**Kick-off: 460 W hot-swap power supply for our rack network switch**

The switch runs from two identical supplies. A technician must be able to change one while the other carries the load, so the network stays up. We need 100,000 a year.

**Fit.** The bay takes a CRPS case, 185 x 73.5 x 40 mm. The rear card edge has 2 x 25 contacts at 2.54 mm, is 1.57 mm thick, stands out 11 mm and has its underside 7 mm above the case's underside. A slot in the bay's side wall, centred 23.4 mm above the case's underside, takes a catch 3 to 4 mm deep, bearing 7 mm behind the case front. A key in the bay floor needs room 18 to 22 mm from that side of the case, over the last 7 mm at its rear end; it must refuse an inverted module. The bay roof must earth the case at three points or more. Nothing may stand more than 40 mm in front of the case. Mass: under 0.8 kg.

**Power.** Mains is 100 to 240 V through a C14 inlet, at no more than 6.5 A. Outputs are 12 V at up to 38 A and standby 12 V at up to 2.1 A, together no more than 460 W, continuously. Ride through 10 ms without mains. The two modules share the load, and a dead one must not pull down the other.

**Air.** It enters at the host end at up to 50 °C and leaves at the front, no more than 15 K warmer.

**Swap.** One hand, no tools. Drawing the module out takes up to 70 N. Release needs at most 20 N and 10 mm of thumb travel, and must be impossible while the mains cord is in.

**Safety.** A 12 mm test finger must not touch live parts or moving blades. Creepage from mains to output is 6.4 mm, as the standard asks.

**Making.** We are a power-supply maker with our own press shop. The line does no soldering inside the case.

---

Positions are in millimetres: x from the case front, y from the latch side, z from the underside.

**1. What the brief loads**

- Heat: at an assumed 88% efficiency, 460 / 0.88 − 460 = 63 W.
- Air: 63 / (1.1 × 1005 × 15) = 3.8 l/s for a 15 K rise.
- Pull: 70 N. I size the handle and its load path for 80 N.
- Mains: 460 / 0.88 / 100 V = 5.2 A if the current follows the voltage. At a power factor of 0.6 it would be 8.7 A, over the limit, so a boost stage is needed.

**2. A fan as tall as the case**

At the rear, the card edge leaves only 30.6 mm between board and cover, too little for a 40 mm fan. The fan therefore goes at the front and draws air through the whole case.

Two 0.8 mm sheets leave 38.4 mm inside, so a 40 mm fan still doesn't fit between them. I cut both floor and cover away around it. The 40 x 28 fan is rated 24.9 CFM (11.8 l/s) free and 486 Pa blocked. What pressure the parts take at 3.8 l/s has yet to be worked out.

The rear grille has 44 holes of 4.8 x 5, about 1,050 mm² in all. The fan's annulus is 784 mm², so the grille isn't the narrowest point.

**3. A steel trough and a lid**

A closed sleeve would hide the board screws. An open U-shaped base lets the board, fan and latch go in from above or from the front. Base and cover are 0.8 mm galvanised steel. A closed box of this size has about 47,900 mm² of sheet, so 1.2 mm would add some 150 g and break the mass limit.

Two hooks and four flat screws hold the cover. The far wall of the base steps in by one sheet thickness, so the cover's flange stays within 73.5 mm. Heads of 120 degrees end within the outer sheet. Threads are cut in drawn collars, since 0.8 mm holds fewer than two M3 threads.

**4. A latch that the mains plug blocks**

A pivoted lever needs a pin and a return spring. One riveted leaf does both jobs. It is 1.2 mm stainless 420, hardened to 45 HRC, and runs 73 mm from its first rivet to the panel.

- The panel's edge stops it after 4.9 mm, which takes about 14 N at the middle of the grip.
- At half that length the same movement would take about 83 N.
- The tooth stands out 3.5 mm and withdraws 0.4 mm inside the case face.
- Stress at the first rivet hole is 13.8 × 97 / 3.9 = 343 MPa. Even tripled at the hole's edge, 1,029 MPa, it stays under the 1,200 or so at which 420 of 45 HRC yields.

The leaf's shoulder stands beside a fitted plug, so the tooth shouldn't come free until the cord is out. The PC-ABS grip passes below the plug.

**5. A handle in front of the fan**

A fixed handle would always stand 20 mm out. This one folds 90 degrees up or down and then stands 15 mm out. Its ears are bent from the middle of the fan guard and need no extra piece. Wave washers in the forks hold it where it is put.

The PA6-GF30 bar is 3.6 x 8 mm. Under 80 N it sees 80 × 33.4 / 4 / 17.3 = 39 MPa.

**6. Power stages that fit under 30 mm**

- A boost stage feeds a 390 V bus. A resonant half bridge and a 16:1 transformer then give 390 / 2 / 16 = 12.2 V.
- Output diodes at 0.5 V would lose 19 W at 38 A. Two MOSFETs are budgeted at 6 W.
- The bulk capacitor is 270 µF and 45 mm long, so it lies down. From 390 to 321 V it gives 6.6 J, or about 14 ms at 480 W.
- Two control boards stand upright, which saves floor area.
- A shorted module would pull the shared outputs down. Three isolation MOSFETs near the card edge keep it off, two for 12 V and one for standby. The two, of 1 milliohm each, lose 38² × 0.0005 = 0.7 W.

**7. Live heat sinks in the air stream**

Both sinks are cut from one 6063 profile, 68 and 24 mm long. The primary sink has about 0.0167 m² for 19.5 W. At 25 W/m²K it runs 47 K above the air.

It is live, so a 0.25 mm polycarbonate liner covers the floor and walls, and a film covers the lid. Both end 14 mm past the barrier between mains and output sides. The film's front end lies 1.2 mm over a tab lanced from the cover, since an overlap of 0.2 mm could slip off.

**8. Earthing to the bay**

Four fingers of 0.15 mm spring steel rise 1.3 mm through windows in the cover. Their tips stay under the window edge, so nothing catches them.

**Making, at 100,000 a year**

- Base, cover, panel, grounding spring: progressive dies. They ask for one thickness per piece, reliefs at the flanges and webs over one thickness.
- Latch: stamped soft, hardened, tumbled; the grip is moulded over it.
- Handle: injection moulded with draft, and side pins for the pivot holes.
- Heat sinks: extruded, sawn, drilled and tapped; fins are 1 mm thick.
- Liner, film, labels: steel-rule die; the liner is then folded hot.
- Main board: four-layer FR4, 1.57 mm, with the card edge and its contacts as part of it.
- Bought: fan, C14 inlet with leads and plug fitted, lamp, semiconductors, wound parts, board sockets, screws, rivets and bushes.

**Assembly**

1. Rivet the threaded bushes into the base.
2. Fit fan, handle, inlet and lamp to the panel. Slide this group in from the front and screw it down.
3. Pass the latch through the panel's slot and rivet it.
4. Screw down the earth lead and lay in the liner.
5. Screw the devices to the sinks, then solder everything to the main board outside the case.
6. Lower the board, screw it down and plug in the leads.
7. Stake the spring to the cover and stick in the film.
8. Lower the cover 1.8 mm toward the fan side, slide it under the hooks and drive four screws.
9. Test insulation and earth, burn in, and add the labels.

**Check against the brief**

| Target | Verdict |
|---|---|
| Case and card edge | Met: 185 x 73.5 x 40; edge 1.57 thick, 11 out, underside at 7, with 25 contacts a side at 2.54 |
| Catch 3 to 4 | Met: 3.5, bearing at 7, centred 23.4 up |
| Key against inversion | Open: the floor's slot is 18 to 22 and 7 long, but its end corners of radius 1 take some of the key's room; make it 8 long |
| Three earth points | Four drawn; open until the fingers are sure to stay springy |
| 40 in front | Met: grip 35, open handle 20 |
| Under 0.8 kg | To be weighed: 0.71 by estimate, but the boards' fuse, filter and output capacitors aren't in the model |
| 6.5 A, outputs, sharing, dead module | To be tested; 5.2 A worked out at 100 V |
| 10 ms ride-through | Missed at worst: 14 ms nominal, 11 with a capacitor 20% low, but 0.5 × 216 µF × (381² − 321²) / 480 = 9.5 ms from the ripple's trough; fit a larger capacitor, then test |
| 15 K air rise | To be tested; needs 3.8 l/s |
| 70 N pull | To be tested once the panel is stiffened beside the near ear; the bar's 39 MPa compares with about 100 for damp PA6-GF30, less when warm |
| Release 20 N, 10 mm | To be tested: 14 N and about 9 mm at the grip's end by beam sums; the tooth clears by only 0.4 mm, less if the leaf twists |
| One hand, no tools | No tools: met; one hand: to be tested |
| Locked while the cord is in | To be tested: a plug 20 wide stands 1.2 mm from the shoulder, and a slimmer one leaves more play |
| Test finger | To be tested: the ear windows are up to 12.4 wide, but the fan's fixed hub leaves only 6.2 open, so just the finger's tip enters; the latch slot leaves 4.9 |
| Creepage 6.4 | To be tested on the finished copper; the standby transformer's pin rows are 15 apart |
| No soldering in the case | Met: the mains, fan and lamp leads plug into board sockets, and the earth lead is screwed down |
| 100,000 a year | The processes suit it; cycle times and line capacity aren't worked out |

**Weak spots still open**

- The ears leave guard windows up to 12.4 mm wide, and the latch slot leaves a 4.9 mm gap. Behind each window the fan's fixed hub, 20 mm across, leaves 33.4 / 2 − 0.5 − 20 / 2 = 6.2 mm to the ear, too little for a 12 mm finger but not for its tip. Both need the test finger, with the bought fan in place.
- The panel is only 3.7 mm wide between inlet and near ear. With clamped ends this strip sees 40 × 27.5 / 8 / 0.62 = 222 MPa, with free ends up to twice that, and DX51D has no guaranteed yield. Widen or flange it before the pull test.
- A pressed grounding finger could reach about 1,070 MPa if its bar doesn't flex; full-hard 301 is sure only to 965. It must become longer or thinner, and needs a test for permanent set.
- Start-up, brown-out and the standby current limit rest on data-sheet figures and need bench tests.

design.py (build123d, millimetres) builds the pieces and their assembly, and ends with product, the parts list, where each made piece names the folder of its shop programs. Its other words: bodies: what moves as one, the first standing still; joins: how the copies of a body hold; joints: a tree, each at 0 in the pose drawn; holds_by: the pair that keeps a setting, or hand, or load; flexible: thin and springy; stops: copies that meet at the end of a range; cables: drawn only; order: each copy with the way it comes from, and how far; show: about six seconds of the product at work; set: formed after fitting; part_of: the larger machine; in_place: wound, tied or threaded where it sits; limbs: a latch, tab or flap that bends as part of its piece; yearly: how many are made in a year; spec: the ratings, loads, sizes and flows of such a product; tools: tool points with their payload. Part 1 of 2:

FILE: design.py
"""460 W hot-swap power supply. x runs from the front panel to the card edge, y from the latch side to the fan side."""
from math import atan, cos, degrees, radians, sin, tan

from build123d import *


# Case, to the CRPS standard
LENGTH, WIDTH, HEIGHT = 185, 73.5, 40
T, R = 0.8, 0.8  # sheet, inner bend radius
BEND = R + T
RELIEF = 1
SINK_D, SINK_HOLE, SINK_CONE = 5.5, 3.5, 120  # seat of the M3 chassis screws: a head of 120 degrees ends within the outer sheet
M3, M4, COLLAR_H = 3, 4, 1  # threads, tapped collars

# Base
LIP_X, LIP_W = (2.5, 30.4), 2.45  # folded lip beside the fan
JOGGLE_Z, JOGGLE_ANGLE = 27, 30  # the far wall steps in behind the cover's flange
HOOK_XS, HOOK_L, HOOK_REACH, HOOK_TOP = (82, 167.5), 4, 2.45, 39.6
WALL_DIP_X, WALL_DIP_H = (54.5, 75), 2
SILL_H = 5.5  # rear lip under the card edge
BASE_END, STOP_Z, STOP_W = LENGTH - T - 0.1, (11, 24), 4.3  # a flange of each wall backs the rear grille
KEY_Y, KEY_L = (18, 22), 7  # slot for the bay's key, which stops a module that is upside down
SHELF_XS, SHELF_Z, SHELF_W, SHELF_L = (42, 92, 140), 22.5, 4, 3.2  # lances that carry the fan and lamp leads outside the liner

# Cover
COVER_X, COVER_Y = 1.1, 0.9  # front edge; outer face of the near flange
FLANGE_Z, NEAR_FLANGE_X = 29.5, 12
NOTCH_X, NOTCH_Y = 31.4, 30.5  # fan notch
COVER_SHIFT = 1.8  # it is lowered this far toward the fan, then slid under the hooks
RAMP_Y, RAMP_L, RAMP_ANGLE = (33.7, 69), 3, 18
SNAP_NOTCH_X, SNAP_NOTCH_Y = 3.5, (13.5, 22.5)
HOOK_WINDOW_L, HOOK_WINDOW_Z = 10.5, 38.35
RECESSES = [((69.8, 91.9), (12.5, 69.8)), ((94, 164.4), (5.4, 69.8))]  # one L, struck as two rectangles
RECESS_DEPTH, RECESS_R = 0.4, 1.5
LANCE_AT, LANCE_L, LANCE_W, LANCE_H = (49.5, 17.5), 5, 5, 1.45
GRILLE_SIDE, GRILLE_EDGE, GRILLE_Z, GRILLE_FOOT = 3, 2.2, (10, 37.2), 3  # rear grille, stiffened by a folded foot
VENT, VENT_PITCH, VENT_COUNT, VENT_Z = (4.8, 5), (5.8, 6), (11, 4), 24.7
TOP_SCREW = (5.4, 4.2)
SIDE_SCREW_Z, FAR_SCREW_XS, NEAR_SCREW_X = 33.8, (36.5, 176), 160

# Grounding spring
SPRING_T, SPRING_R, SPRING_Y = 0.15, 0.8, 38.5
WINDOW_X, WINDOW_L, WINDOW_W = 51, 13, 6
FINGER_YS = [SPRING_Y + side * off for off in (4.7, 12.9) for side in (-1, 1)]
FINGER_W, FINGER_BOW, FINGER_RISE, FINGER_TIP = 4.4, 10.6, 2.2, 43.5
STAKE_X, STAKE_PITCH, STAKE_D = 62.3, 15, 3
STAKES = [(STAKE_X, SPRING_Y + side * STAKE_PITCH / 2) for side in (-1, 1)]
STAKE_H, STAKE_HEAD, STAKE_HEAD_H, SPRING_BAR_W = 0.55, 4.5, 0.2, 8

# Fan 40 x 28, holes 32 apart
FAN, FAN_L, FAN_PITCH, FAN_HOLE, FAN_R = 40, 28, 32, 3.5, 4
FAN_Y, FAN_Z = 51, HEIGHT / 2
FAN_FLANGE, FAN_POST, FAN_RIB_X, FAN_RIB, FAN_FLAT = 4, 6.2, 19, 2, 9.5
FAN_SCREW_D, FAN_SCREW_HOLE = 4, 4.3
FAN_BORE, FAN_HUB, FAN_STRUT, FAN_BLADES = 37.4, 20, 3, 5
FAN_SCREWS = [(FAN_Y + a * FAN_PITCH / 2, FAN_Z + b * FAN_PITCH / 2) for a in (-1, 1) for b in (-1, 1)]

# Inlet, IEC 60320 C14, upright
INLET_Y, INLET_Z = 19.2, 24.3
INLET_FLANGE, INLET_CUT, INLET_DEPTH = (31, 23, 3.5), (27.5, 20), 16
C14_RECESS, C14_PIN, C14_PITCH, C14_OFFSET = (24.25, 16.3, 17), (2, 4, 12), 14, 4

# Front panel
PANEL_T = 1
PANEL_BEND = R + PANEL_T
TAB_Y, TAB_L = (1, 7), 9  # carries the cover's top screw
FOOT_Y, FOOT_L, FOOT_SCREWS = (8, 29.5), 11, [(6.5, 13), (6.5, 24.5)]
CHEEK_Z, CHEEK_L, CHEEK_SCREWS = (2, 38), 14, [(10, FAN_Z - 11), (10, FAN_Z + 11)]
GUARD_RINGS, GUARD_SPOKE = [(8.5, 13), (14.2, 18.7)], 1.4
LAMP_Y, LAMP_Z, LAMP_HOLE = 4.5, 30, 4
EAR_SPAN, EAR_ROOT, EAR_WAIST, EAR_R = 33.4, 9.5, (-7, 5.7), 2.3  # waist: x and width; the folded handle stops on it
EAR_RELIEF, EAR_WINDOW, GUARD_WEB = 0.1, (12.4, 6.6), 4.4
PIVOT_X = -11
PIN_D, PIN_HOLE, PIN_HEAD, PIN_ROLL = 2, 2.1, 3.5, (3.2, 0.4)  # each fork turns on a rivet that is free in its holes
WAVE_D, WAVE_HOLE, WAVE_T, WAVE_H = 4.4, 2.2, 0.1, 0.3  # a wave washer in each fork, pressed from 0.5, holds the handle where it is put

# Handle
HANDLE_REACH, BAR_T, BAR_H = 9.3, 3.6, 8
ARM_T, ARM_R, HANDLE_CORNER = 4, 2.6, 3
HANDLE_SWING = 90

# Latch
LEAF_T, LEAF_R, LEAF_Z, LEAF_END, LEAF_ROOT = 1.2, 1.8, (1.6, 20.5), 88, 70
RIVETS, RIVET_D, RIVET_HEAD, RIVET_TAIL = [(73, 11), (83, 11)], 2.5, 3.6, 0.9
JOG_X, JOG_Y, SHOULDER_Y = -9.6, 10.4, 8
TONGUE_Z, TONGUE_L, LEAN = (1.1, 5.9), 24, 6  # with its grip it passes under a mains plug 34 wide
TOOTH_X, TOOTH_TIP, TOOTH_OUT, TOOTH_Z = (7, 16.5), 1.8, 3.5, 24
LATCH_GAP = 6.9  # the panel's edge, which stops the leaf with the tooth 0.4 inside the case's face
LATCH_SWING = degrees(atan((LATCH_GAP - T - LEAF_T) / LEAF_ROOT))
GRIP_FROM, GRIP_L, GRIP_T, GRIP_H = 3.4, 22, 3.6, 6.7
GRIP_KEYS, GRIP_KEY_D = (11, 19), 1.8

# Labels, left blank: x from, x to, y from, y to
LABEL_T = 0.1
LABELS = {"rating": (94.2, 163.7, 18.6, 69.4), "shock": (77, 91.7, 38.6, 69.4), "heat": (72, 91.7, 18.2, 38.2),
          "efficiency": (97, 112.3, 6.3, 18), "inspection": (118.3, 163.7, 6.3, 15.8)}

# Main board
BOARD_X, BOARD_Y, BOARD_Z, BOARD_T = (32, 182.8), (4.75, 70.5), 7, 1.57
BOARD_TOP = BOARD_Z + BOARD_T
EDGE_OUT, EDGE_W, EDGE_PITCH, EDGE_WAYS = 11, 64, 2.54, 25  # CRPS card edge, 2 x 25
CONTACT_L, CONTACT_W, CONTACT_T = 9, 1.6, 0.05  # the board's thickness is taken over them
BOARD_SCREWS = [(36.5, 9.5), (36.5, 66), (122.5, 33), (178.5, 9), (178.5, 66)]
BUSHES = {M3: (5.5, 5.2, 4.3), M4: (7, 6.4, 5.5)}  # body, flare and hole; the serrated shank is flared into a countersink
EARTH_STUD, EARTH_H, WASHER_T, LUG_T, LUG_D, LUG_HOLE, LUG_L = (25, 11), 6, 0.5, 0.75, 8, 4.3, 11
BARRIER_X, BARRIER_SLOT = 136, (33, 57.5)  # between the mains side and the output side
MAINS_PLUG, MAINS_PITCH, FAN_PLUG, LAMP_PLUG = (36.5, 22), 7.92, (161.7, 8), (171, 8)

# Insulation
FILM_T, FILM_R, FILM_X = 0.25, 1, (30.5, 150)
LINER_Y, LINER_H = (4.3, 71.6), 38
FILM_TUCK = 1.6  # the cover film is slid this far over the cover's lanced tab

# Heat sinks, cut from one profile: middle of the devices' face, and length
# The live primary sink begins behind the tips of the grounding fingers, which dip 3 when the bay presses them
SINKS = {"primary": ((83, 41.5), 68), "output": ((167, 51.5), 24)}
SINK_H, SINK_WEB, SINK_LIFT, FIN_T, FIN_PITCH = 24, 4.5, 3, 1, 3.1
FIN_ZS = [k * FIN_PITCH for k in range(4)] + [SINK_H - FIN_T - k * FIN_PITCH for k in (3, 2, 1, 0)]  # the screws end in the middle gap
FIN_LS = [(8, 0)] * 5 + [(10.5, 0), (14, 10), (14, 10)]  # toward the line chokes, which they clear by 2.5, and over the devices
SINK_PIN_D, SINK_PIN_IN, SINK_PIN_DEPTH = 2, 6, 4
SINK_COLLAR = 3.2  # the pin's collar stands on the board and carries the sink
DEVICE_HOLE_Z, TO220_TAB, BRIDGE_T = 15, 3.2, 3.5

# Leaded parts: their leads in pin order, and the board's hole
LEAD_PLAY, LEAD_OUT = 0.3, 1.5
LEADS = {"TO-220": ([(2.54, 2.6), (0, 5.8), (-2.54, 2.6)], 1.1), "diode": ([(2.54, 2.6), (-2.54, 2.6)], 1.1),
         "bridge": ([(7.62 - 5.08 * k, 2.6) for k in range(4)], 1.4),
         "line choke": ([(-4, -6), (4, -6), (-4, 6), (4, 6)], 1.3), "boost choke": ([(6, -4.5), (-6, -4.5)], 1.4),
         "bulk": ([(25, -5), (25, 5)], 1.4), "thermistor": ([(0, -1.25), (0, 1.25)], 0.8),
         "main": ([(-13.5, -6), (-13.5, 6), *[(13.5, y) for y in (-13, -9.5, -6, 2, 5.5, 9.5, 13)]], 1.8),
         "standby": ([*[(-7.5, y) for y in (-7.5, -3.5, 0.5, 4.5)], (7.5, -5), (7.5, 5)], 1),  # its bus pin stands back from the earthed middle screw, for creepage
         "gate": ([(x, y) for y in (0, 4.5, -4.5) for x in (-4, 4)], 0.9),
         "mains socket": ([(0, MAINS_PITCH / 2), (0, -MAINS_PITCH / 2)], 1.6),
         "fan socket": ([(3, 0), (1, 0), (-1, 0), (-3, 0)], 0.8), "lamp socket": ([(1, 0), (-1, 0)], 0.8)}
# name: kind, sink, x
DEVICES = {"Boost switch-1": ("TO-220", "primary", 55), "Boost diode-1": ("diode", "primary", 66), "Bridge-1": ("bridge", "primary", 83),
           "Bridge switch-1": ("TO-220", "primary", 100), "Bridge switch-2": ("TO-220", "primary", 111),
           "Rectifier switch-1": ("TO-220", "output", 161), "Rectifier switch-2": ("TO-220", "output", 173)}
ISOLATORS = [(179, 27), (179, 35), (179, 43)]  # flat on the board: one for standby, two for 12 V
# name: kind, place
WOUND = {"Line choke-1": ("line choke", (56, 16)), "Line choke-2": ("line choke", (83, 16)), "Boost choke-1": ("boost choke", (53, 61)),
         "Bulk capacitor-1": ("bulk", (93, 59.5)), "Gate transformer-1": ("gate", (101.5, 20.5)),
         "Main transformer-1": ("main", (BARRIER_X, 53.5)), "Standby transformer-1": ("standby", (BARRIER_X, 23.5)),
         "Mains socket-1": ("mains socket", MAINS_PLUG), "Fan socket-1": ("fan socket", FAN_PLUG), "Lamp socket-1": ("lamp socket", LAMP_PLUG)}
BEAD, BEAD_Z = (2, 4, 4), 10  # a thermistor is glued to one end of each sink
SENSORS = {f"Sink thermistor-{n}": ("thermistor", (x + end * (length + BEAD[0]) / 2, y - SINK_WEB / 2)) for n, end, ((x, y), length) in zip((1, 2), (1, -1), SINKS.values())}
FITTED = {**WOUND, **SENSORS, **{name: (kind, (x, SINKS[sink][0][1])) for name, (kind, sink, x) in DEVICES.items()}}
BULK_D, BULK_L, BULK_Z, BED = 22, 45, 11.5, (20, 14, 2)

# Upright control boards: width, height, pin pairs, foot of the back
CARDS = {"primary": (31, 27, 6, (106.5, 6)), "output": (33, 28, 12, (164.8, 13))}
CARD_T, CARD_LIFT, HEADER_PITCH, HEADER_PIN, HEADER_HOLE = 1.2, 0.5, 2.54, 0.64, 1

LOW = (Align.CENTER, Align.CENTER, Align.MIN)
HIGH = (Align.CENTER, Align.CENTER, Align.MAX)


def block(x, y, z):
    """A box between two values of each of x, y and z."""
    return Solid.make_box(x[1] - x[0], y[1] - y[0], z[1] - z[0]).moved(Pos(x[0], y[0], z[0]))


def rect(u, v, r=0):
    """A rectangle between two values of each of the sketch's axes."""
    face = Face.make_rect(u[1] - u[0], v[1] - v[0]).moved(Pos(sum(u) / 2, sum(v) / 2))
    return face.fillet_2d(r, face.vertices()) if r else face


def bent(points, t=T, r=R):
    """The section of a bent sheet, from the corners of its middle line."""
    points = [Vector(p) for p in points]
    normals = [(b - a).normalized().cross(Vector(0, 0, 1)) for a, b in zip(points, points[1:])]
    pairs = list(zip([normals[0], *normals], [*normals, normals[-1]]))
    right, left = ([p + (m + n) * (side * t / 2 / (1 + m.dot(n))) for p, (m, n) in zip(points, pairs)] for side in (1, -1))
    face = Face(Wire.make_polygon(right + left[::-1]))
    for k, (m, n) in enumerate(pairs[1:-1], 1):
        outer, inner = (right[k], left[k]) if m.cross(n).Z > 0 else (left[k], right[k])
        face = face.fillet_2d(r + t, [face.vertices().sort_by_distance(outer)[0]])
        face = face.fillet_2d(r, [face.vertices().sort_by_distance(inner)[0]])
    return face


def across(x):
    """Sketch plane with y and z, at x; it extrudes toward the rear."""
    return Plane.YZ.offset(x)


def along(y):
    """Sketch plane with x and z, at y; it extrudes toward the latch side."""
    return Plane.XZ.offset(-y)


def facing(at, way):
    return Location(Plane(at, z_dir=way))


def sunk(d, hole, cone=90, t=T):
    """Cutter for a countersunk hole in a sheet whose face is z = 0."""
    depth = (d - hole) / 2 / tan(radians(cone / 2))
    return Solid.make_cone(hole / 2, d / 2, depth).moved(Pos(0, 0, -depth)) + Solid.make_cylinder(hole / 2, t).moved(Pos(0, 0, -t))


def collars(part, places, t=T, d=M3, h=COLLAR_H):
    """Collars drawn out of the face z = 0 of each place."""
    for place in places:
        part += Solid.make_cylinder((d + t) / 2, h).moved(place)
        part -= Solid.make_cylinder(d / 2, h + t).moved(place * Pos(0, 0, -t))
    return part


# Where each case screw's head lies
PANEL_SCREWS = [facing((x, y, 0), (0, 0, -1)) for x, y in FOOT_SCREWS] + [facing((x, WIDTH, z), (0, 1, 0)) for x, z in CHEEK_SCREWS]
FAR_SCREWS = [facing((x, WIDTH, SIDE_SCREW_Z), (0, 1, 0)) for x in FAR_SCREW_XS]
NEAR_SCREW = facing((NEAR_SCREW_X, 0, SIDE_SCREW_Z), (0, -1, 0))
LID_SCREW = Pos(*TOP_SCREW, HEIGHT)
BUSH_SEATS = [(facing((*at, 0), (0, 0, -1)), BUSHES[M4 if at == EARTH_STUD else M3]) for at in (*BOARD_SCREWS, EARTH_STUD)]
RIVET_SEATS = [facing((x, 0, z), (0, -1, 0)) for x, z in RIVETS]


def behind(seat, depth):
    """The far face of the sheets under a screw's head."""
    return seat * Pos(0, 0, -depth) * Rot(180, 0, 0)


def make_base():
    near, far, low = T / 2, WIDTH - T / 2, T / 2
    step = T / tan(radians(JOGGLE_ANGLE))
    trough = [(near, HEIGHT - T), (near, low), (far, low)]
    with BuildPart() as base:
        with BuildSketch(across(0)):  # fan end, with the lip
            add(bent([*trough, (far, HEIGHT - T / 2), (WIDTH - LIP_W, HEIGHT - T / 2)]))
        extrude(amount=LIP_X[1])
        with BuildSketch(across(LIP_X[1])):  # relief between lip and joggle
            add(bent([*trough, (far, JOGGLE_Z - 2 * RELIEF)]))
        extrude(amount=RELIEF)
        with BuildSketch(across(LIP_X[1] + RELIEF)):
            add(bent([*trough, (far, JOGGLE_Z), (far - T, JOGGLE_Z + step), (far - T, HEIGHT - BEND - 0.2)]))
        extrude(amount=BASE_END - LIP_X[1] - RELIEF)
        for x in HOOK_XS:
            add(block((x - RELIEF, x + HOOK_L + RELIEF), (0, T), (HOOK_TOP - BEND - RELIEF / 2, HEIGHT)), mode=Mode.SUBTRACT)
            with BuildSketch(across(x)):
                add(bent([(near, FLANGE_Z), (near, HOOK_TOP - T / 2), (HOOK_REACH, HOOK_TOP - T / 2)]))
            extrude(amount=HOOK_L)
        add(block((LENGTH - BEND - RELIEF / 2, LENGTH), (GRILLE_SIDE, WIDTH - GRILLE_SIDE), (0, T)), mode=Mode.SUBTRACT)
        with BuildSketch(along(WIDTH - GRILLE_SIDE - RELIEF)):  # sill
            add(bent([(LENGTH - 5, low), (LENGTH - T / 2, low), (LENGTH - T / 2, SILL_H)]))
        extrude(amount=WIDTH - 2 * (GRILLE_SIDE + RELIEF))
        add(block((BASE_END - BEND - RELIEF / 2, LENGTH), (0, WIDTH), (STOP_Z[0] - RELIEF, STOP_Z[1] + RELIEF)), mode=Mode.SUBTRACT)
        with BuildSketch(Plane.XY.offset(STOP_Z[0])):  # stops behind the grille
            add([bent([(BASE_END - 5, wall), (BASE_END - T / 2, wall), (BASE_END - T / 2, tip)]) for wall, tip in ((near, STOP_W), (far, WIDTH - STOP_W))])
        extrude(amount=STOP_Z[1] - STOP_Z[0])
        with BuildSketch():  # fan notch and key slot
            add(rect((-5, LIP_X[1] - RELIEF), (NOTCH_Y, WIDTH - LIP_W), RELIEF))
            add(rect((LENGTH - KEY_L, LENGTH + 5), KEY_Y, RELIEF))
        extrude(amount=SILL_H, mode=Mode.SUBTRACT)
        for x in SHELF_XS:
            add(block((x - SHELF_W / 2, x + SHELF_W / 2), (0, T), (SHELF_Z - 0.5, SHELF_Z + SHELF_L)), mode=Mode.SUBTRACT)
            with BuildSketch(across(x)):
                add(bent([(near, SHELF_Z - 1), (near, SHELF_Z), (near + SHELF_L, SHELF_Z)], r=0.1))
            extrude(amount=SHELF_W / 2, both=True)
        add(block((0, LIP_X[0]), (FAN_Y, WIDTH), (0, HEIGHT)), mode=Mode.SUBTRACT)
        with BuildSketch(along(T)):
            add(rect((TOOTH_X[0] - 0.5, TOOTH_X[1] + 0.5), (LEAF_Z[1] - 0.2, TOOTH_Z + 0.5), 0.4))  # slot for the tooth
            add(rect(WALL_DIP_X, (HEIGHT - T - WALL_DIP_H, HEIGHT + 1), 0.5))
        extrude(amount=T, mode=Mode.SUBTRACT)
        add([sunk(SINK_D, SINK_HOLE, SINK_CONE).moved(seat) for seat in (*PANEL_SCREWS, NEAR_SCREW)], mode=Mode.SUBTRACT)
        add([sunk(RIVET_HEAD + 0.1, RIVET_D + 0.1).moved(seat) for seat in RIVET_SEATS], mode=Mode.SUBTRACT)
        add([sunk(flare, hole).moved(seat) for seat, (_, flare, hole) in BUSH_SEATS], mode=Mode.SUBTRACT)
    return collars(base.part, [behind(seat, 2 * T) for seat in FAR_SCREWS])

def make_cover(staked=True):
    top, under = HEIGHT - T / 2, HEIGHT - T
    near, far = COVER_Y + T / 2, WIDTH - T / 2
    root, foot = NOTCH_X + RAMP_L, GRILLE_Z[0] + T / 2
    with BuildPart() as cover:
        with BuildSketch(across(NEAR_FLANGE_X)):
            add(bent([(near, FLANGE_Z), (near, top), (far, top), (far, FLANGE_Z)]))
        extrude(amount=LENGTH - NEAR_FLANGE_X)
        add(block((COVER_X, NEAR_FLANGE_X - RELIEF), (0, NOTCH_Y), (under, HEIGHT)))
        add(block((NEAR_FLANGE_X - RELIEF, NEAR_FLANGE_X), (GRILLE_SIDE, NOTCH_Y), (under, HEIGHT)))
        with BuildSketch(Plane.XY.offset(FLANGE_Z)):
            add(rect((-5, NOTCH_X), (NOTCH_Y, WIDTH + 5), 0.5))
            add(rect((-5, SNAP_NOTCH_X), SNAP_NOTCH_Y, 0.5))
        extrude(amount=HEIGHT, mode=Mode.SUBTRACT)
        add([block((x - 0.5, x - 0.5 + HOOK_WINDOW_L), (0, COVER_Y + BEND + 0.1), (HOOK_WINDOW_Z, HEIGHT)) for x in HOOK_XS], mode=Mode.SUBTRACT)
        # ramp behind the fan
        add(block((NOTCH_X, root + 1), RAMP_Y, (under, HEIGHT)), mode=Mode.SUBTRACT)
        with BuildSketch(along(RAMP_Y[1])):
            add(bent([(root + 1, top), (root, top), (root - RAMP_L * cos(radians(RAMP_ANGLE)), top - RAMP_L * sin(radians(RAMP_ANGLE)))]))
        extrude(amount=RAMP_Y[1] - RAMP_Y[0])
        # rear grille
        add(block((LENGTH - BEND - RELIEF / 2, LENGTH), (GRILLE_SIDE, WIDTH - GRILLE_SIDE), (under, HEIGHT)), mode=Mode.SUBTRACT)
        with BuildSketch(along(WIDTH - GRILLE_SIDE - RELIEF)):
            add(bent([(LENGTH - 5, top), (LENGTH - T / 2, top), (LENGTH - T / 2, foot), (LENGTH - GRILLE_FOOT, foot)]))
        extrude(amount=WIDTH - 2 * (GRILLE_SIDE + RELIEF))
        with BuildSketch(across(LENGTH - T)):  # its edges lie on the base's stops
            add(rect((GRILLE_EDGE, WIDTH - GRILLE_EDGE), (GRILLE_Z[0] + BEND + 0.5, GRILLE_Z[1]), 0.5))
        extrude(amount=T)
        with BuildSketch(across(LENGTH - T)):
            with Locations((WIDTH / 2, VENT_Z)), GridLocations(*VENT_PITCH, *VENT_COUNT):
                RectangleRounded(*VENT, 0.5)
        extrude(amount=T, mode=Mode.SUBTRACT)
        with BuildSketch(Plane.XY.offset(under)):
            with Locations(*[(WINDOW_X, y) for y in FINGER_YS]):
                RectangleRounded(WINDOW_L, WINDOW_W, 0.6)
            with Locations(LANCE_AT):
                Rectangle(LANCE_L, LANCE_W)
        extrude(amount=T, mode=Mode.SUBTRACT)
        # lanced tab that carries the film's front end
        tip, heel = LANCE_AT[0] - LANCE_L / 2, LANCE_AT[0] + LANCE_L / 2
        with BuildSketch(along(LANCE_AT[1] + LANCE_W / 2)):
            add(bent([(heel + 1, top), (heel, top), (heel - LANCE_H, top - LANCE_H), (tip + 0.4, top - LANCE_H)], r=0.1))
        extrude(amount=LANCE_W)
        for face, mode in ((under, Mode.ADD), (HEIGHT, Mode.SUBTRACT)):  # label recess
            with BuildSketch(Plane.XY.offset(face - RECESS_DEPTH)):
                add([rect(x, y, RECESS_R) for x, y in RECESSES])
            extrude(amount=RECESS_DEPTH, taper=-45, mode=mode)
        add([sunk(SINK_D, SINK_HOLE, SINK_CONE).moved(seat) for seat in (*FAR_SCREWS, LID_SCREW)], mode=Mode.SUBTRACT)
    part = collars(cover.part, [behind(NEAR_SCREW, COVER_Y + T)])
    stakes = [behind(Pos(x, y, HEIGHT), T) for x, y in STAKES]
    if not staked:
        return collars(part, stakes, d=STAKE_D, h=STAKE_H)
    for place in stakes:
        part += Solid.make_cylinder(STAKE_HEAD / 2, STAKE_HEAD_H).moved(place * Pos(0, 0, SPRING_T))
    return collars(part, stakes, d=STAKE_D, h=SPRING_T + STAKE_HEAD_H)


def ear():
    """Side view of a handle ear, from the end of its bend outward."""
    with BuildSketch(mode=Mode.PRIVATE) as outline:
        with Locations((PIVOT_X, FAN_Z)):
            Circle(EAR_R)
        widths = [(PANEL_T + R, EAR_ROOT), (-R - 0.2, EAR_ROOT), EAR_WAIST, (PIVOT_X, 2 * EAR_R)]
        Polygon(*[(x, FAN_Z + w / 2) for x, w in widths], *[(x, FAN_Z - w / 2) for x, w in widths[::-1]], align=None)
    return outline.sketch


def make_front_panel():
    t, mid = PANEL_T, PANEL_T / 2
    edge = WIDTH - T - PANEL_BEND  # where the cheek's bend begins
    root = EAR_SPAN / 2 + mid + R  # where an ear's bend begins
    with BuildSketch() as window:  # an ear is cut from each
        (y0, w0), (y1, w1) = zip((root + EAR_RELIEF, GUARD_WEB / 2), EAR_WINDOW)
        Polygon((y0, -w0 / 2), (y0, w0 / 2), (y1, w1 / 2), (y1, -w1 / 2), align=None)
        fillet(window.vertices(), 0.5)
    frame = offset(window.sketch, GUARD_SPOKE)
    with BuildPart() as panel:
        with BuildSketch(across(0)):
            add(rect((TAB_Y[0], edge), (0, HEIGHT)))
            add(rect((0, TAB_Y[1] + RELIEF), (HEIGHT - T - PANEL_BEND - 0.5, HEIGHT)), mode=Mode.SUBTRACT)
            add(rect((0, FOOT_Y[1] + RELIEF + 0.3), (0, T + PANEL_BEND + 0.5)), mode=Mode.SUBTRACT)
            add(rect((-2, LATCH_GAP), (-2, TOOTH_Z + 1), 0.5), mode=Mode.SUBTRACT)
            with Locations((INLET_Y, INLET_Z)):
                RectangleRounded(INLET_CUT[1], INLET_CUT[0], 2, mode=Mode.SUBTRACT)
            with Locations((LAMP_Y, LAMP_Z)):
                Circle(LAMP_HOLE / 2, mode=Mode.SUBTRACT)
            with Locations(*FAN_SCREWS):
                Circle(FAN_SCREW_HOLE / 2, mode=Mode.SUBTRACT)
        extrude(amount=t)
        with BuildSketch(across(0)):  # fan guard
            with Locations((FAN_Y, FAN_Z)):
                for inner, outer in reversed(GUARD_RINGS):
                    Circle(outer)
                    Circle(inner, mode=Mode.SUBTRACT)
                Rectangle(GUARD_SPOKE, FAN, mode=Mode.SUBTRACT)
                for turn in (0, 180):
                    add(frame.rotate(Axis.Z, turn), mode=Mode.SUBTRACT)
                    add(window.sketch.rotate(Axis.Z, turn))
        extrude(amount=t, mode=Mode.SUBTRACT)
        for side in (-1, 1):
            y = FAN_Y + side * EAR_SPAN / 2
            with BuildPart():
                with BuildSketch(Plane.XY.offset(FAN_Z)):
                    add(bent([(mid, FAN_Y + side * (root + 0.5)), (mid, y), (PIVOT_X - EAR_R - 1, y)], t))
                extrude(amount=EAR_ROOT / 2, both=True)
                with BuildSketch(along(y)):
                    add(ear())
                    with Locations((PIVOT_X, FAN_Z)):
                        Circle(PIN_HOLE / 2, mode=Mode.SUBTRACT)
                extrude(amount=5, both=True, mode=Mode.INTERSECT)
        with BuildSketch(along(TAB_Y[1])):
            add(bent([(mid, 35), (mid, HEIGHT - T - mid), (TAB_L, HEIGHT - T - mid)], t))
        extrude(amount=TAB_Y[1] - TAB_Y[0])
        with BuildSketch(along(FOOT_Y[1])):
            add(bent([(mid, 5), (mid, T + mid), (FOOT_L, T + mid)], t))
        extrude(amount=FOOT_Y[1] - FOOT_Y[0])
        with BuildSketch(Plane.XY.offset(CHEEK_Z[0])):
            add(bent([(mid, edge - 0.2), (mid, WIDTH - T - mid), (CHEEK_L, WIDTH - T - mid)], t))
        extrude(amount=CHEEK_Z[1] - CHEEK_Z[0])
    return collars(panel.part, [behind(seat, T + t) for seat in (*PANEL_SCREWS, LID_SCREW)], t)


def make_ground_spring():
    z, bar = HEIGHT - T - SPRING_T / 2, (STAKE_X - SPRING_BAR_W / 2, STAKE_X + SPRING_BAR_W / 2)
    bow = [(bar[1], z), (WINDOW_X + FINGER_BOW / 2, z), (WINDOW_X, z + FINGER_RISE), (WINDOW_X - FINGER_BOW / 2, z), (FINGER_TIP, z)]
    with BuildPart() as spring:
        with BuildSketch(along(SPRING_Y)):
            add(bent(bow, SPRING_T, SPRING_R))
        extrude(amount=20, both=True)
        with BuildSketch() as plan:
            add(rect(bar, (min(FINGER_YS) - FINGER_W / 2, max(FINGER_YS) + FINGER_W / 2)))
            add([rect((FINGER_TIP, bar[0]), (y - FINGER_W / 2, y + FINGER_W / 2)) for y in FINGER_YS])
            fillet(plan.vertices(), 0.5)
            with Locations(*STAKES):
                Circle((STAKE_D + T + 0.1) / 2, mode=Mode.SUBTRACT)
        extrude(amount=2 * HEIGHT, mode=Mode.INTERSECT)
    return spring.part


# The latch's tongue: x runs along it toward the thumb, z is square to it
TONGUE = Plane((JOG_X, JOG_Y, sum(TONGUE_Z) / 2), (-cos(radians(LEAN)), sin(radians(LEAN)), 0), (sin(radians(LEAN)), cos(radians(LEAN)), 0))


def make_latch():
    y, z = T + LEAF_T / 2, TOOTH_Z - LEAF_T / 2
    tip = TONGUE.from_local_coords((TONGUE_L, 0, 0))
    with BuildPart() as latch:
        with BuildSketch(Plane.XY.offset(TONGUE_Z[0])):
            add(bent([(LEAF_END, y), (JOG_X, y), (JOG_X, JOG_Y), (tip.X, tip.Y)], LEAF_T, LEAF_R))
        extrude(amount=LEAF_Z[1] - TONGUE_Z[0])
        with BuildSketch(along(T + LEAF_T)):  # the leaf clears the base's bend
            add(rect((JOG_X / 2, LENGTH), (-5, LEAF_Z[0]), 0.8))
        extrude(amount=LEAF_T, mode=Mode.SUBTRACT)
        with BuildSketch(across(0)):  # the shoulder that a mains plug blocks
            add(rect((SHOULDER_Y, 30), (TONGUE_Z[1], HEIGHT), 0.8))
        extrude(amount=-50, mode=Mode.SUBTRACT)
        with BuildSketch(across(TOOTH_X[0])):
            add(bent([(y, LEAF_Z[1] - 1), (y, z), (-TOOTH_OUT, z)], LEAF_T, LEAF_R))
        extrude(amount=TOOTH_X[1] - TOOTH_X[0])
        with BuildSketch():  # the tooth's ramp
            Polygon((TOOTH_X[0] + TOOTH_TIP, -TOOTH_OUT), (TOOTH_X[1], -TOOTH_OUT), (TOOTH_X[1], 0), align=None)
        extrude(amount=HEIGHT, mode=Mode.SUBTRACT)
        with Locations(*RIVET_SEATS):
            Cylinder((RIVET_D + 0.1) / 2, 5, mode=Mode.SUBTRACT)
        with Locations(*[TONGUE.location * Pos(x, 0) for x in GRIP_KEYS]):
            Cylinder(GRIP_KEY_D / 2, 2, mode=Mode.SUBTRACT)
    return latch.part


def make_thumb_grip():
    with BuildPart() as grip:
        with BuildSketch():
            add(rect((GRIP_FROM, GRIP_FROM + GRIP_L), (-GRIP_H / 2, GRIP_H / 2), 0.9))
        extrude(amount=GRIP_T / 2, both=True, taper=1)
        fillet(grip.edges().group_by(Axis.Z)[0] + grip.edges().group_by(Axis.Z)[-1], 0.8)
        add(make_latch().moved(TONGUE.location.inverse()), mode=Mode.SUBTRACT)
    return grip.part


PIN_SEATS = [facing((0, side * (EAR_SPAN + ARM_T) / 2, 0), (0, side, 0)) for side in (-1, 1)]  # on the handle


def make_handle():
    """Its origin is the middle of the pivot axis."""
    half = (EAR_SPAN + ARM_T) / 2
    with BuildPart() as handle:
        with BuildSketch() as plan:
            add(rect((-HANDLE_REACH, ARM_R + 1), (-half, half)))
            fillet(plan.vertices().group_by(Axis.X)[0], HANDLE_CORNER)
            add(rect((BAR_T - HANDLE_REACH, 10), (ARM_T - half, half - ARM_T), 0.8), mode=Mode.SUBTRACT)
        extrude(amount=BAR_H / 2, both=True, taper=0.7)
        with BuildSketch(Plane.XZ):
            Circle(ARM_R)
            Polygon((0, ARM_R), (BAR_T - HANDLE_REACH, BAR_H / 2), (-HANDLE_REACH, BAR_H / 2), (-HANDLE_REACH, -BAR_H / 2), (BAR_T - HANDLE_REACH, -BAR_H / 2), (0, -ARM_R), align=None)
        extrude(amount=half, both=True, mode=Mode.INTERSECT)
        with GridLocations(0, EAR_SPAN - WAVE_H, 1, 2):
            Box(2 * ARM_R + 0.2, PANEL_T + WAVE_H, BAR_H, mode=Mode.SUBTRACT)
        add([sunk(PIN_HEAD, PIN_HOLE, SINK_CONE, ARM_T).moved(seat) for seat in PIN_SEATS], mode=Mode.SUBTRACT)
    return handle.part


def make_label(name):
    x0, x1, y0, y1 = LABELS[name]
    with BuildPart() as label:
        with BuildSketch():
            add(rect((x0, x1), (y0, y1), 1.5))
        extrude(amount=LABEL_T)
    return label.part


def make_liner():
    low, near, far = T + FILM_T / 2, LINER_Y[0] + FILM_T / 2, LINER_Y[1] - FILM_T / 2
    with BuildPart() as liner:
        with BuildSketch(across(FILM_X[0])):
            add(bent([(near, LINER_H), (near, low), (far, low), (far, LINER_H)], FILM_T, FILM_R))
        extrude(amount=FILM_X[1] - FILM_X[0])
        with BuildSketch(along(WIDTH)):  # room for the cover's screw
            add(rect((0, FAR_SCREW_XS[0] + 4), (SIDE_SCREW_Z - 4, HEIGHT + 5), 1))
        extrude(amount=5, mode=Mode.SUBTRACT)
        with Locations(*BOARD_SCREWS[:3]):
            Cylinder(BUSHES[M3][0] / 2 + 0.2, 5, mode=Mode.SUBTRACT)
    return liner.part


def make_cover_film():
    with BuildPart() as film:
        with BuildSketch() as plan:
            add(rect((NOTCH_X + RAMP_L + 1, FILM_X[1]), (LINER_Y[0] + 1, LINER_Y[1] - 1)))
            with Locations((LANCE_AT[0] + FILM_TUCK + 0.5, LANCE_AT[1])):  # the film lies 1.2 over the tab
                Rectangle(LANCE_L + 1, LANCE_W + 2, mode=Mode.SUBTRACT)
            fillet(plan.vertices(), 1.5)
        extrude(amount=FILM_T)
    return film.part


def sink_pins(name):
    (x, y), length = SINKS[name]
    return [(x + side * (length / 2 - SINK_PIN_IN), y - SINK_WEB / 2) for side in (-1, 1)]


def sink_profile():
    """Across the sink: the devices' face is at 0 and the web lies toward the latch side."""
    with BuildSketch(mode=Mode.PRIVATE) as profile:
        add(rect((-SINK_WEB, 0), (0, SINK_H)))
        add([rect((-SINK_WEB - near, far), (z, z + FIN_T)) for z, (near, far) in zip(FIN_ZS, FIN_LS)])
        fillet(profile.vertices(), 0.4)
    return profile.sketch


def sink_holes(name):
    """Mouths of the tapped holes and of the pins' holes, about the sink's own origin."""
    middle = SINKS[name][0][0]
    return ([(x - middle, 0, DEVICE_HOLE_Z - SINK_LIFT) for _, sink, x in DEVICES.values() if sink == name],
            [(x - middle, -SINK_WEB / 2, 0) for x, _ in sink_pins(name)])


def make_heat_sink(name):
    tapped, pinned = sink_holes(name)
    with BuildPart() as sink:
        with BuildSketch(Plane.YZ):
            add(sink_profile())
        extrude(amount=SINKS[name][1] / 2, both=True)
        with Locations(*[facing(at, (0, 1, 0)) for at in tapped]):
            Cylinder(M3 / 2, SINK_WEB + 1, align=HIGH, mode=Mode.SUBTRACT)
        with Locations(*pinned):
            Cylinder(SINK_PIN_D / 2, SINK_PIN_DEPTH + 0.5, align=LOW, mode=Mode.SUBTRACT)
    return sink.part


def card_place(name):
    return Location(Plane((*CARDS[name][3], BOARD_TOP + CARD_LIFT), (-1, 0, 0), (0, 1, 0)))


def header_bends(name):
    """The bend of each header pin, in pin order and in the control board's frame."""
    pairs = CARDS[name][2]
    return [Vector((k - (pairs - 1) / 2) * HEADER_PITCH, 3.5 + row * HEADER_PITCH, CARD_T + (row + 0.5) * HEADER_PITCH) for k in range(pairs) for row in (0, 1)]


def header_feet(name):
    return [tuple((card_place(name) * Pos(bend)).position)[:2] for bend in header_bends(name)]


def lead_places(name):
    kind, (x, y) = FITTED[name]
    return [(x + u, y + v) for u, v in LEADS[kind][0]]


def make_control_board(name):
    width, height = CARDS[name][:2]
    with BuildPart() as board:
        with BuildSketch():
            add(rect((-width / 2, width / 2), (0, height), 1))
            with Locations(*[(bend.X, bend.Y) for bend in header_bends(name)]):
                Circle(HEADER_HOLE / 2, mode=Mode.SUBTRACT)
        extrude(amount=CARD_T)
    return board.part


def main_board_outline():
    with BuildSketch(mode=Mode.PRIVATE) as outline:
        add(rect(BOARD_X, BOARD_Y))
        add(rect((BOARD_X[1], LENGTH + EDGE_OUT), ((WIDTH - EDGE_W) / 2, (WIDTH + EDGE_W) / 2)))
        fillet(outline.vertices(), 0.6)
        with Locations((BARRIER_X, sum(BARRIER_SLOT) / 2)):
            SlotOverall(BARRIER_SLOT[1] - BARRIER_SLOT[0], 2, rotation=90, mode=Mode.SUBTRACT)
    return outline.sketch


def make_main_board():
    holes = [(BOARD_SCREWS, 3.2), *[(lead_places(name), LEADS[kind][1]) for name, (kind, _) in FITTED.items()],
             *[(sink_pins(name), SINK_PIN_D + LEAD_PLAY) for name in SINKS], *[(header_feet(name), HEADER_HOLE) for name in CARDS]]
    with BuildPart() as board:
        with BuildSketch():
            add(main_board_outline())
            for places, d in holes:
                with Locations(*places):
                    Circle(d / 2, mode=Mode.SUBTRACT)
        extrude(amount=BOARD_T)
        for z in (0, BOARD_T - CONTACT_T):  # the contacts stand out of the card edge's bare faces
            with BuildSketch(Plane.XY.offset(z)):
                add(rect((LENGTH, LENGTH + EDGE_OUT + 1), (0, WIDTH)))
                with Locations((LENGTH + EDGE_OUT / 2, WIDTH / 2)), GridLocations(0, EDGE_PITCH, 1, EDGE_WAYS):
                    Rectangle(CONTACT_L, CONTACT_W, mode=Mode.SUBTRACT)
            extrude(amount=CONTACT_T, mode=Mode.SUBTRACT)
    return board.part

# Bought parts

def make_fan_frame():
    """The outlet face lies on z = 0."""
    with BuildPart() as frame:
        with BuildSketch(Plane.XY, Plane.XY.offset(FAN_L - FAN_FLANGE)):
            RectangleRounded(FAN, FAN, FAN_R)
        extrude(amount=FAN_FLANGE)
        with BuildSketch(Plane.XY.offset(FAN_RIB_X)):
            RectangleRounded(FAN, FAN, FAN_R)
        extrude(amount=FAN_RIB)
        with BuildSketch():
            RectangleRounded(FAN, FAN, FAN_R)
            Rectangle(FAN - 2 * FAN_POST, FAN, mode=Mode.SUBTRACT)
            Rectangle(FAN, FAN - 2 * FAN_POST, mode=Mode.SUBTRACT)
            Circle(FAN / 2 - 0.2)
            Rectangle(FAN_FLAT, FAN)
        extrude(amount=FAN_L)
        Cylinder(FAN_BORE / 2, FAN_L, align=LOW, mode=Mode.SUBTRACT)
        with BuildSketch():
            Circle(FAN_HUB / 2)
            Rectangle(FAN - 1, 1.6)
            Rectangle(1.6, FAN - 1)
        extrude(amount=FAN_STRUT)
        with GridLocations(FAN_PITCH, FAN_PITCH, 2, 2):
            Cylinder(FAN_HOLE / 2, FAN_L, align=LOW, mode=Mode.SUBTRACT)
    return frame.part


def make_fan_rotor():
    low, high = FAN_STRUT + 0.4, FAN_L - 1
    with BuildPart() as rotor:
        with Locations((0, 0, low)):
            Cylinder(FAN_HUB / 2, high - low, align=LOW)
        fillet(rotor.edges().group_by(Axis.Z)[-1], 1.5)
        with Locations((0, 0, 17)), PolarLocations(13.2, FAN_BLADES):  # flat blades
            Box(9, 1, 18, rotation=(-35, 0, 0))
        Cylinder(FAN_BORE / 2 - 0.5, FAN_L, align=LOW, mode=Mode.INTERSECT)
    return rotor.part


def make_inlet():
    """The flange's back lies on z = 0, the cord comes from +z, the earth pin is toward +y."""
    (w, h, deep), (cut_w, cut_h) = C14_RECESS, INLET_CUT
    floor = INLET_FLANGE[2] - deep
    poles = [(-C14_PITCH / 2, -C14_OFFSET / 2), (C14_PITCH / 2, -C14_OFFSET / 2)]
    with BuildPart() as inlet:
        with BuildSketch():
            RectangleRounded(*INLET_FLANGE[:2], 2)
        extrude(amount=INLET_FLANGE[2])
        with BuildSketch():
            RectangleRounded(cut_w - 0.3, cut_h - 0.3, 2.2)
        extrude(amount=-INLET_DEPTH)
        with BuildSketch(Plane.XY.offset(floor)) as mouth:
            Rectangle(w, h)
            chamfer(mouth.vertices().group_by(Axis.Y)[-1], 5)
        extrude(amount=deep, mode=Mode.SUBTRACT)
        with Locations(*[(x, y, floor) for x, y in poles]):
            Box(*C14_PIN, align=LOW)
        with Locations((0, C14_OFFSET / 2, floor)):
            Box(*C14_PIN[:2], C14_PIN[2] + 3, align=LOW)
        with Locations(*[(x, y, -INLET_DEPTH) for x, y in (*poles, (0, C14_OFFSET / 2))]):
            Box(0.8, 4, 6, align=HIGH)  # solder tabs
        with BuildSketch(Plane.XZ):  # snaps
            Polygon((cut_w / 2 - 0.5, -PANEL_T - 7), (cut_w / 2 + 0.7, -PANEL_T - 0.1), (cut_w / 2 - 0.5, -PANEL_T - 0.1), align=None)
            mirror(about=Plane.YZ)
        extrude(amount=4, both=True)
    return inlet.part


def make_screw(d, length, head, high):
    """Pan head with a cross recess; a flat chassis head if it has no height."""
    with BuildPart() as screw:
        if high:
            Cylinder(head / 2, high, align=LOW)
            fillet(screw.edges().sort_by(Axis.Z)[-1], 0.7 * high)
        else:
            add(sunk(head, d, SINK_CONE))
        Cylinder(d / 2, length, align=HIGH)
        with BuildSketch(Plane.XZ.shift_origin((0, 0, high)), Plane.YZ.shift_origin((0, 0, high))):
            Polygon((-1.5, 0), (-0.4, -1.6), (0.4, -1.6), (1.5, 0), align=None)
        extrude(amount=0.3, both=True, mode=Mode.SUBTRACT)
    return screw.part


def make_tube(d, bore, length):
    with BuildPart() as tube:
        Cylinder(d / 2, length, align=LOW)
        Cylinder(bore / 2, length, align=LOW, mode=Mode.SUBTRACT)
    return tube.part


def make_standoff(size, height):
    """As set; the flared end lies on z = 0."""
    body, flare, hole = BUSHES[size]
    with BuildPart() as standoff:
        add(sunk(flare, hole).rotate(Axis.X, 180))
        with Locations((0, 0, T)):
            Cylinder(body / 2, height - T, align=LOW)
        Cylinder(size / 2, height, align=LOW, mode=Mode.SUBTRACT)
    return standoff.part


def make_rivet():
    grip = T + LEAF_T
    with BuildPart() as rivet:
        add(sunk(RIVET_HEAD + 0.1, RIVET_D + 0.1))
        Cylinder(RIVET_D / 2, grip, align=HIGH)
        with Locations((0, 0, -grip)):
            Cylinder(RIVET_HEAD / 2, RIVET_TAIL, align=HIGH)
    return rivet.part


def make_handle_pin():
    """A semi-tubular rivet as set, with its countersunk head on z = 0."""
    with BuildPart() as pin:
        add(sunk(PIN_HEAD, PIN_D, SINK_CONE, ARM_T))
        with Locations((0, 0, -ARM_T)):
            Cylinder(PIN_ROLL[0] / 2, PIN_ROLL[1], align=HIGH)
            Cylinder(0.6, 2, mode=Mode.SUBTRACT)
    return pin.part


def make_wave_washer():
    """As fitted; its crown lies on z = 0."""
    bow = WAVE_H - WAVE_T
    radius = (WAVE_D**2 / 4 + bow**2) / (2 * bow)
    with BuildPart() as washer:
        with BuildSketch(Plane.XZ), Locations((0, -WAVE_T - radius)):
            Circle(radius + WAVE_T)
            Circle(radius, mode=Mode.SUBTRACT)
        extrude(amount=WAVE_D, both=True)
        add(make_tube(WAVE_D, WAVE_HOLE, 1).moved(Pos(0, 0, -1)), mode=Mode.INTERSECT)
    return washer.part


def make_sink_pin():
    """Its collar stands on z = 0."""
    with BuildPart() as pin:
        Cylinder(SINK_PIN_D / 2 + 0.02, SINK_LIFT + SINK_PIN_DEPTH, align=LOW)
        Cylinder(SINK_COLLAR / 2, SINK_LIFT, align=LOW)
        Cylinder(SINK_PIN_D / 2, BOARD_T + LEAD_OUT, align=HIGH)
    return pin.part


def make_lamp():
    with BuildPart() as lamp:
        Cylinder(2.5, 0.8, align=LOW)
        Cylinder(1.5, 2, align=LOW)
        fillet(lamp.edges().sort_by(Axis.Z)[-1], 1.1)
        Cylinder(LAMP_HOLE / 2 - 0.05, 9, align=HIGH)
        with Locations((0, 0, -PANEL_T - 0.05)):
            Cone(LAMP_HOLE / 2 - 0.1, LAMP_HOLE / 2 + 0.3, 2.5, align=HIGH)  # snap
    return lamp.part


def make_earth_lug():
    with BuildPart() as lug:
        with BuildSketch():
            Circle(LUG_D / 2)
            add(rect((-1.4, 1.4), (0, LUG_L - 4.5)))
            Circle(LUG_HOLE / 2, mode=Mode.SUBTRACT)
        extrude(amount=LUG_T)
        with BuildSketch(along(LUG_L)):
            with Locations((0, 1.65)):
                Circle(1.65)
                Circle(0.9, mode=Mode.SUBTRACT)
        extrude(amount=5)
    return lug.part


def leads(kind, height):
    """A part's leads, from under the board up to a height above it."""
    places, hole = LEADS[kind]
    return [Solid.make_cylinder((hole - LEAD_PLAY) / 2, height + BOARD_T + LEAD_OUT).moved(Pos(x, y, -BOARD_T - LEAD_OUT)) for x, y in places]


def make_device(kind):
    """A power semiconductor in an insulated case, with its back on y = 0."""
    with BuildPart() as device:
        if kind == "bridge":
            add(block((-11, 11), (0, BRIDGE_T), (3.5, 22)))
            add(leads(kind, 4))
        else:
            add([block((-5, 5), (0, TO220_TAB), (2.5, 18.3)), block((-5, 5), (0, 4.6), (2.5, 11.5))])
            add(leads(kind, 3))
        if kind == "TO-220":
            add(block((-0.45, 0.45), (4, 6.3), (2.6, 3.1)))  # the drain lead is set forward, for creepage
        with Locations(facing((0, 0, DEVICE_HOLE_Z), (0, 1, 0))):
            Cylinder(1.6, 10, mode=Mode.SUBTRACT)
    return device.part


def make_thermistor():
    with BuildPart() as thermistor:
        with Locations((0, 0, BEAD_Z)):
            Box(*BEAD)
        fillet(thermistor.edges().filter_by(Axis.X), 0.5)
        add(leads("thermistor", BEAD_Z))
    return thermistor.part


def make_isolation_switch():
    """A MOSFET in a flat package."""
    with BuildPart() as isolator:
        Box(5, 6, 1, align=LOW)
    return isolator.part


def make_socket(kind):
    """The base of a board socket, on which the leads end."""
    x, y = (max(c) + 2 for c in zip(*LEADS[kind][0]))
    with BuildPart() as socket:
        add(block((-x, x), (-y, y), (0, 2)))
        add(leads(kind, 1))
    return socket.part


def make_choke(kind, d, width, turn):
    """A wound ring core, upright on its base."""
    with BuildPart() as choke:
        with Locations(Location((0, 0, d / 2 + 1), turn)):
            Cylinder(d / 2, width)
            Cylinder(d / 6, width, mode=Mode.SUBTRACT)
        fillet(choke.edges().filter_by(GeomType.CIRCLE), d / 8)
        x, y = (abs(c) + 1.5 for c in LEADS[kind][0][0])
        add(block((-x, x), (-y, y), (0, 2)))
        add(leads(kind, 1))
    return choke.part


def make_transformer(kind, length, width, height):
    """A ferrite core round a taped winding, on the bobbin's base."""
    with BuildPart() as transformer:
        add(block((-length / 2, length / 2), (-width / 2, width / 2), (0, 2)))
        add(block((-0.3 * length, 0.3 * length), (-width / 2, width / 2), (2, height)))
        add(block((-length, length), (-0.42 * width, 0.42 * width), (0.22 * height, 0.85 * height)), mode=Mode.SUBTRACT)
        with Locations((0, 0, 0.22 * height)):
            Cylinder(0.4 * min(length, width), 0.63 * height, align=LOW)
        add(leads(kind, 1))
    return transformer.part


def make_bulk_capacitor():
    with BuildPart() as capacitor:
        with Locations((0, 0, BULK_Z)):
            Cylinder(BULK_D / 2, BULK_L, rotation=(0, 90, 0))
        fillet(capacitor.edges().filter_by(GeomType.CIRCLE), 1)
        add(leads("bulk", BULK_Z))
        add([block((0, x + 0.7), (y - 0.7, y + 0.7), (BULK_Z - 0.5, BULK_Z + 0.5)) for x, y in LEADS["bulk"][0]])
    return capacitor.part


def make_capacitor_bed():
    with BuildPart() as bed:
        Box(*BED, align=LOW)
        add(make_bulk_capacitor(), mode=Mode.SUBTRACT)
    return bed.part


def make_header(name):
    half, pin = CARDS[name][2] * HEADER_PITCH / 2, HEADER_PIN / 2
    with BuildPart() as header:
        add(block((-half, half), (-CARD_LIFT, HEADER_PITCH - CARD_LIFT), (CARD_T, CARD_T + 2 * HEADER_PITCH)))
        add([block((x - pin, x + pin), (-CARD_LIFT - BOARD_T - LEAD_OUT, y + pin), (z - pin, z + pin)) for x, y, z in header_bends(name)])
        add([block((x - pin, x + pin), (y - pin, y + pin), (-1, z)) for x, y, z in header_bends(name)])
    return header.part


def on_board(name):
    return Pos(*FITTED[name][1], BOARD_TOP)


if __name__ == "__main__":
    fan_place = Location(Plane((PANEL_T, FAN_Y, FAN_Z), (0, 1, 0), (1, 0, 0)))
    case_screw, fan_screw = make_screw(M3, 4, SINK_D, 0), make_screw(FAN_SCREW_D, 10, 6.4, 2.3)
    board_screw, device_screw = make_screw(M3, 6, 5.6, 2.4), make_screw(M3, 8, 5.6, 2.4)
    handle_place, pin, sink_pin = Pos(PIVOT_X, FAN_Y, FAN_Z), make_handle_pin(), make_sink_pin()
    rivet, standoff, thermistor, isolator = make_rivet(), make_standoff(M3, BOARD_Z), make_thermistor(), make_isolation_switch()
    switch, line_choke = make_device("TO-220"), make_choke("line choke", 21, 11, (0, 90, 0))
    label_place, sink_z = Pos(0, 0, HEIGHT - RECESS_DEPTH), BOARD_TOP + SINK_LIFT
    device_seats = [on_board(name) * facing((0, BRIDGE_T if kind == "bridge" else TO220_TAB, DEVICE_HOLE_Z), (0, 1, 0)) for name, (kind, _, _) in DEVICES.items()]
    assembly = Compound(children=[
        Location() * make_base(),  # Base-1
        Location() * make_cover(),  # Cover-1
        Location() * make_front_panel(),  # Front panel-1
        Location() * make_ground_spring(),  # Ground spring-1
        Location() * make_latch(),  # Latch-1
        TONGUE.location * make_thumb_grip(),  # Thumb grip-1
        handle_place * make_handle(),  # Handle-1
        *[handle_place * seat * pin for seat in PIN_SEATS],  # Handle pin
        *[handle_place * seat * Pos(0, 0, -(ARM_T + PANEL_T) / 2) * make_wave_washer() for seat in PIN_SEATS],  # Wave washer
        fan_place * make_fan_frame(),  # Fan frame-1
        fan_place * make_fan_rotor(),  # Fan rotor-1
        *[facing((0, y, z), (-1, 0, 0)) * fan_screw for y, z in FAN_SCREWS],  # Fan screw
        Location(Plane((0, INLET_Y, INLET_Z), (0, 0, -1), (-1, 0, 0))) * make_inlet(),  # Inlet-1
        facing((0, LAMP_Y, LAMP_Z), (-1, 0, 0)) * make_lamp(),  # Status lamp-1
        *[seat * case_screw for seat in (*PANEL_SCREWS, *FAR_SCREWS, NEAR_SCREW, LID_SCREW)],  # Case screw
        *[seat * rivet for seat in RIVET_SEATS],  # Latch rivet
        *[Pos(x, y, 0) * standoff for x, y in BOARD_SCREWS],  # Standoff
        Pos(*EARTH_STUD, 0) * make_standoff(M4, EARTH_H),  # Earth stud-1
        Pos(*EARTH_STUD, EARTH_H) * make_earth_lug(),  # Earth lug-1
        Pos(*EARTH_STUD, EARTH_H + LUG_T) * make_tube(LUG_D, LUG_HOLE, WASHER_T),  # Toothed washer-1
        Pos(*EARTH_STUD, EARTH_H + LUG_T + WASHER_T) * make_screw(M4, 6, 8, 3.1),  # Earth screw-1
        Location() * make_liner(),  # Liner-1
        Pos(0, 0, HEIGHT - T - RECESS_DEPTH - FILM_T) * make_cover_film(),  # Cover film-1
        Pos(0, 0, BOARD_Z) * make_main_board(),  # Main board-1
        *[Pos(x, y, BOARD_TOP) * board_screw for x, y in BOARD_SCREWS],  # Board screw
        card_place("primary") * make_control_board("primary"),  # Primary control board-1
        card_place("primary") * make_header("primary"),  # Primary header-1
        card_place("output") * make_control_board("output"),  # Output control board-1
        card_place("output") * make_header("output"),  # Output header-1
        Pos(*SINKS["primary"][0], sink_z) * make_heat_sink("primary"),  # Primary heat sink-1
        Pos(*SINKS["output"][0], sink_z) * make_heat_sink("output"),  # Output heat sink-1
        *[Pos(x, y, BOARD_TOP) * sink_pin for name in SINKS for x, y in sink_pins(name)],  # Sink pin
        *[on_board(name) * thermistor for name in SENSORS],  # Sink thermistor
        on_board("Boost switch-1") * switch,  # Boost switch-1
        on_board("Boost diode-1") * make_device("diode"),  # Boost diode-1
        on_board("Bridge-1") * make_device("bridge"),  # Bridge-1
        *[on_board(f"Bridge switch-{n}") * switch for n in (1, 2)],  # Bridge switch
        *[on_board(f"Rectifier switch-{n}") * switch for n in (1, 2)],  # Rectifier switch
        *[Pos(x, y, BOARD_TOP) * isolator for x, y in ISOLATORS],  # Isolation switch
        *[seat * device_screw for seat in device_seats],  # Device screw
        *[on_board(f"Line choke-{n}") * line_choke for n in (1, 2)],  # Line choke
        on_board("Boost choke-1") * make_choke("boost choke", 27, 14, (90, 0, 0)),  # Boost choke-1
        on_board("Bulk capacitor-1") * make_bulk_capacitor(),  # Bulk capacitor-1
        on_board("Bulk capacitor-1") * make_capacitor_bed(),  # Capacitor bed-1
        on_board("Gate transformer-1") * make_transformer("gate", 11, 12, 12),  # Gate transformer-1
        on_board("Main transformer-1") * make_transformer("main", 32, 32, 27),  # Main transformer-1
        on_board("Standby transformer-1") * make_transformer("standby", 19, 20, 18),  # Standby transformer-1
        on_board("Mains socket-1") * make_socket("mains socket"),  # Mains socket-1
        on_board("Fan socket-1") * make_socket("fan socket"),  # Fan socket-1
        on_board("Lamp socket-1") * make_socket("lamp socket"),  # Lamp socket-1
        label_place * make_label("rating"),  # Rating label-1
        label_place * make_label("shock"),  # Shock label-1
        label_place * make_label("heat"),  # Heat label-1
        label_place * make_label("efficiency"),  # Efficiency label-1
        label_place * make_label("inspection"),  # Inspection label-1
    ])
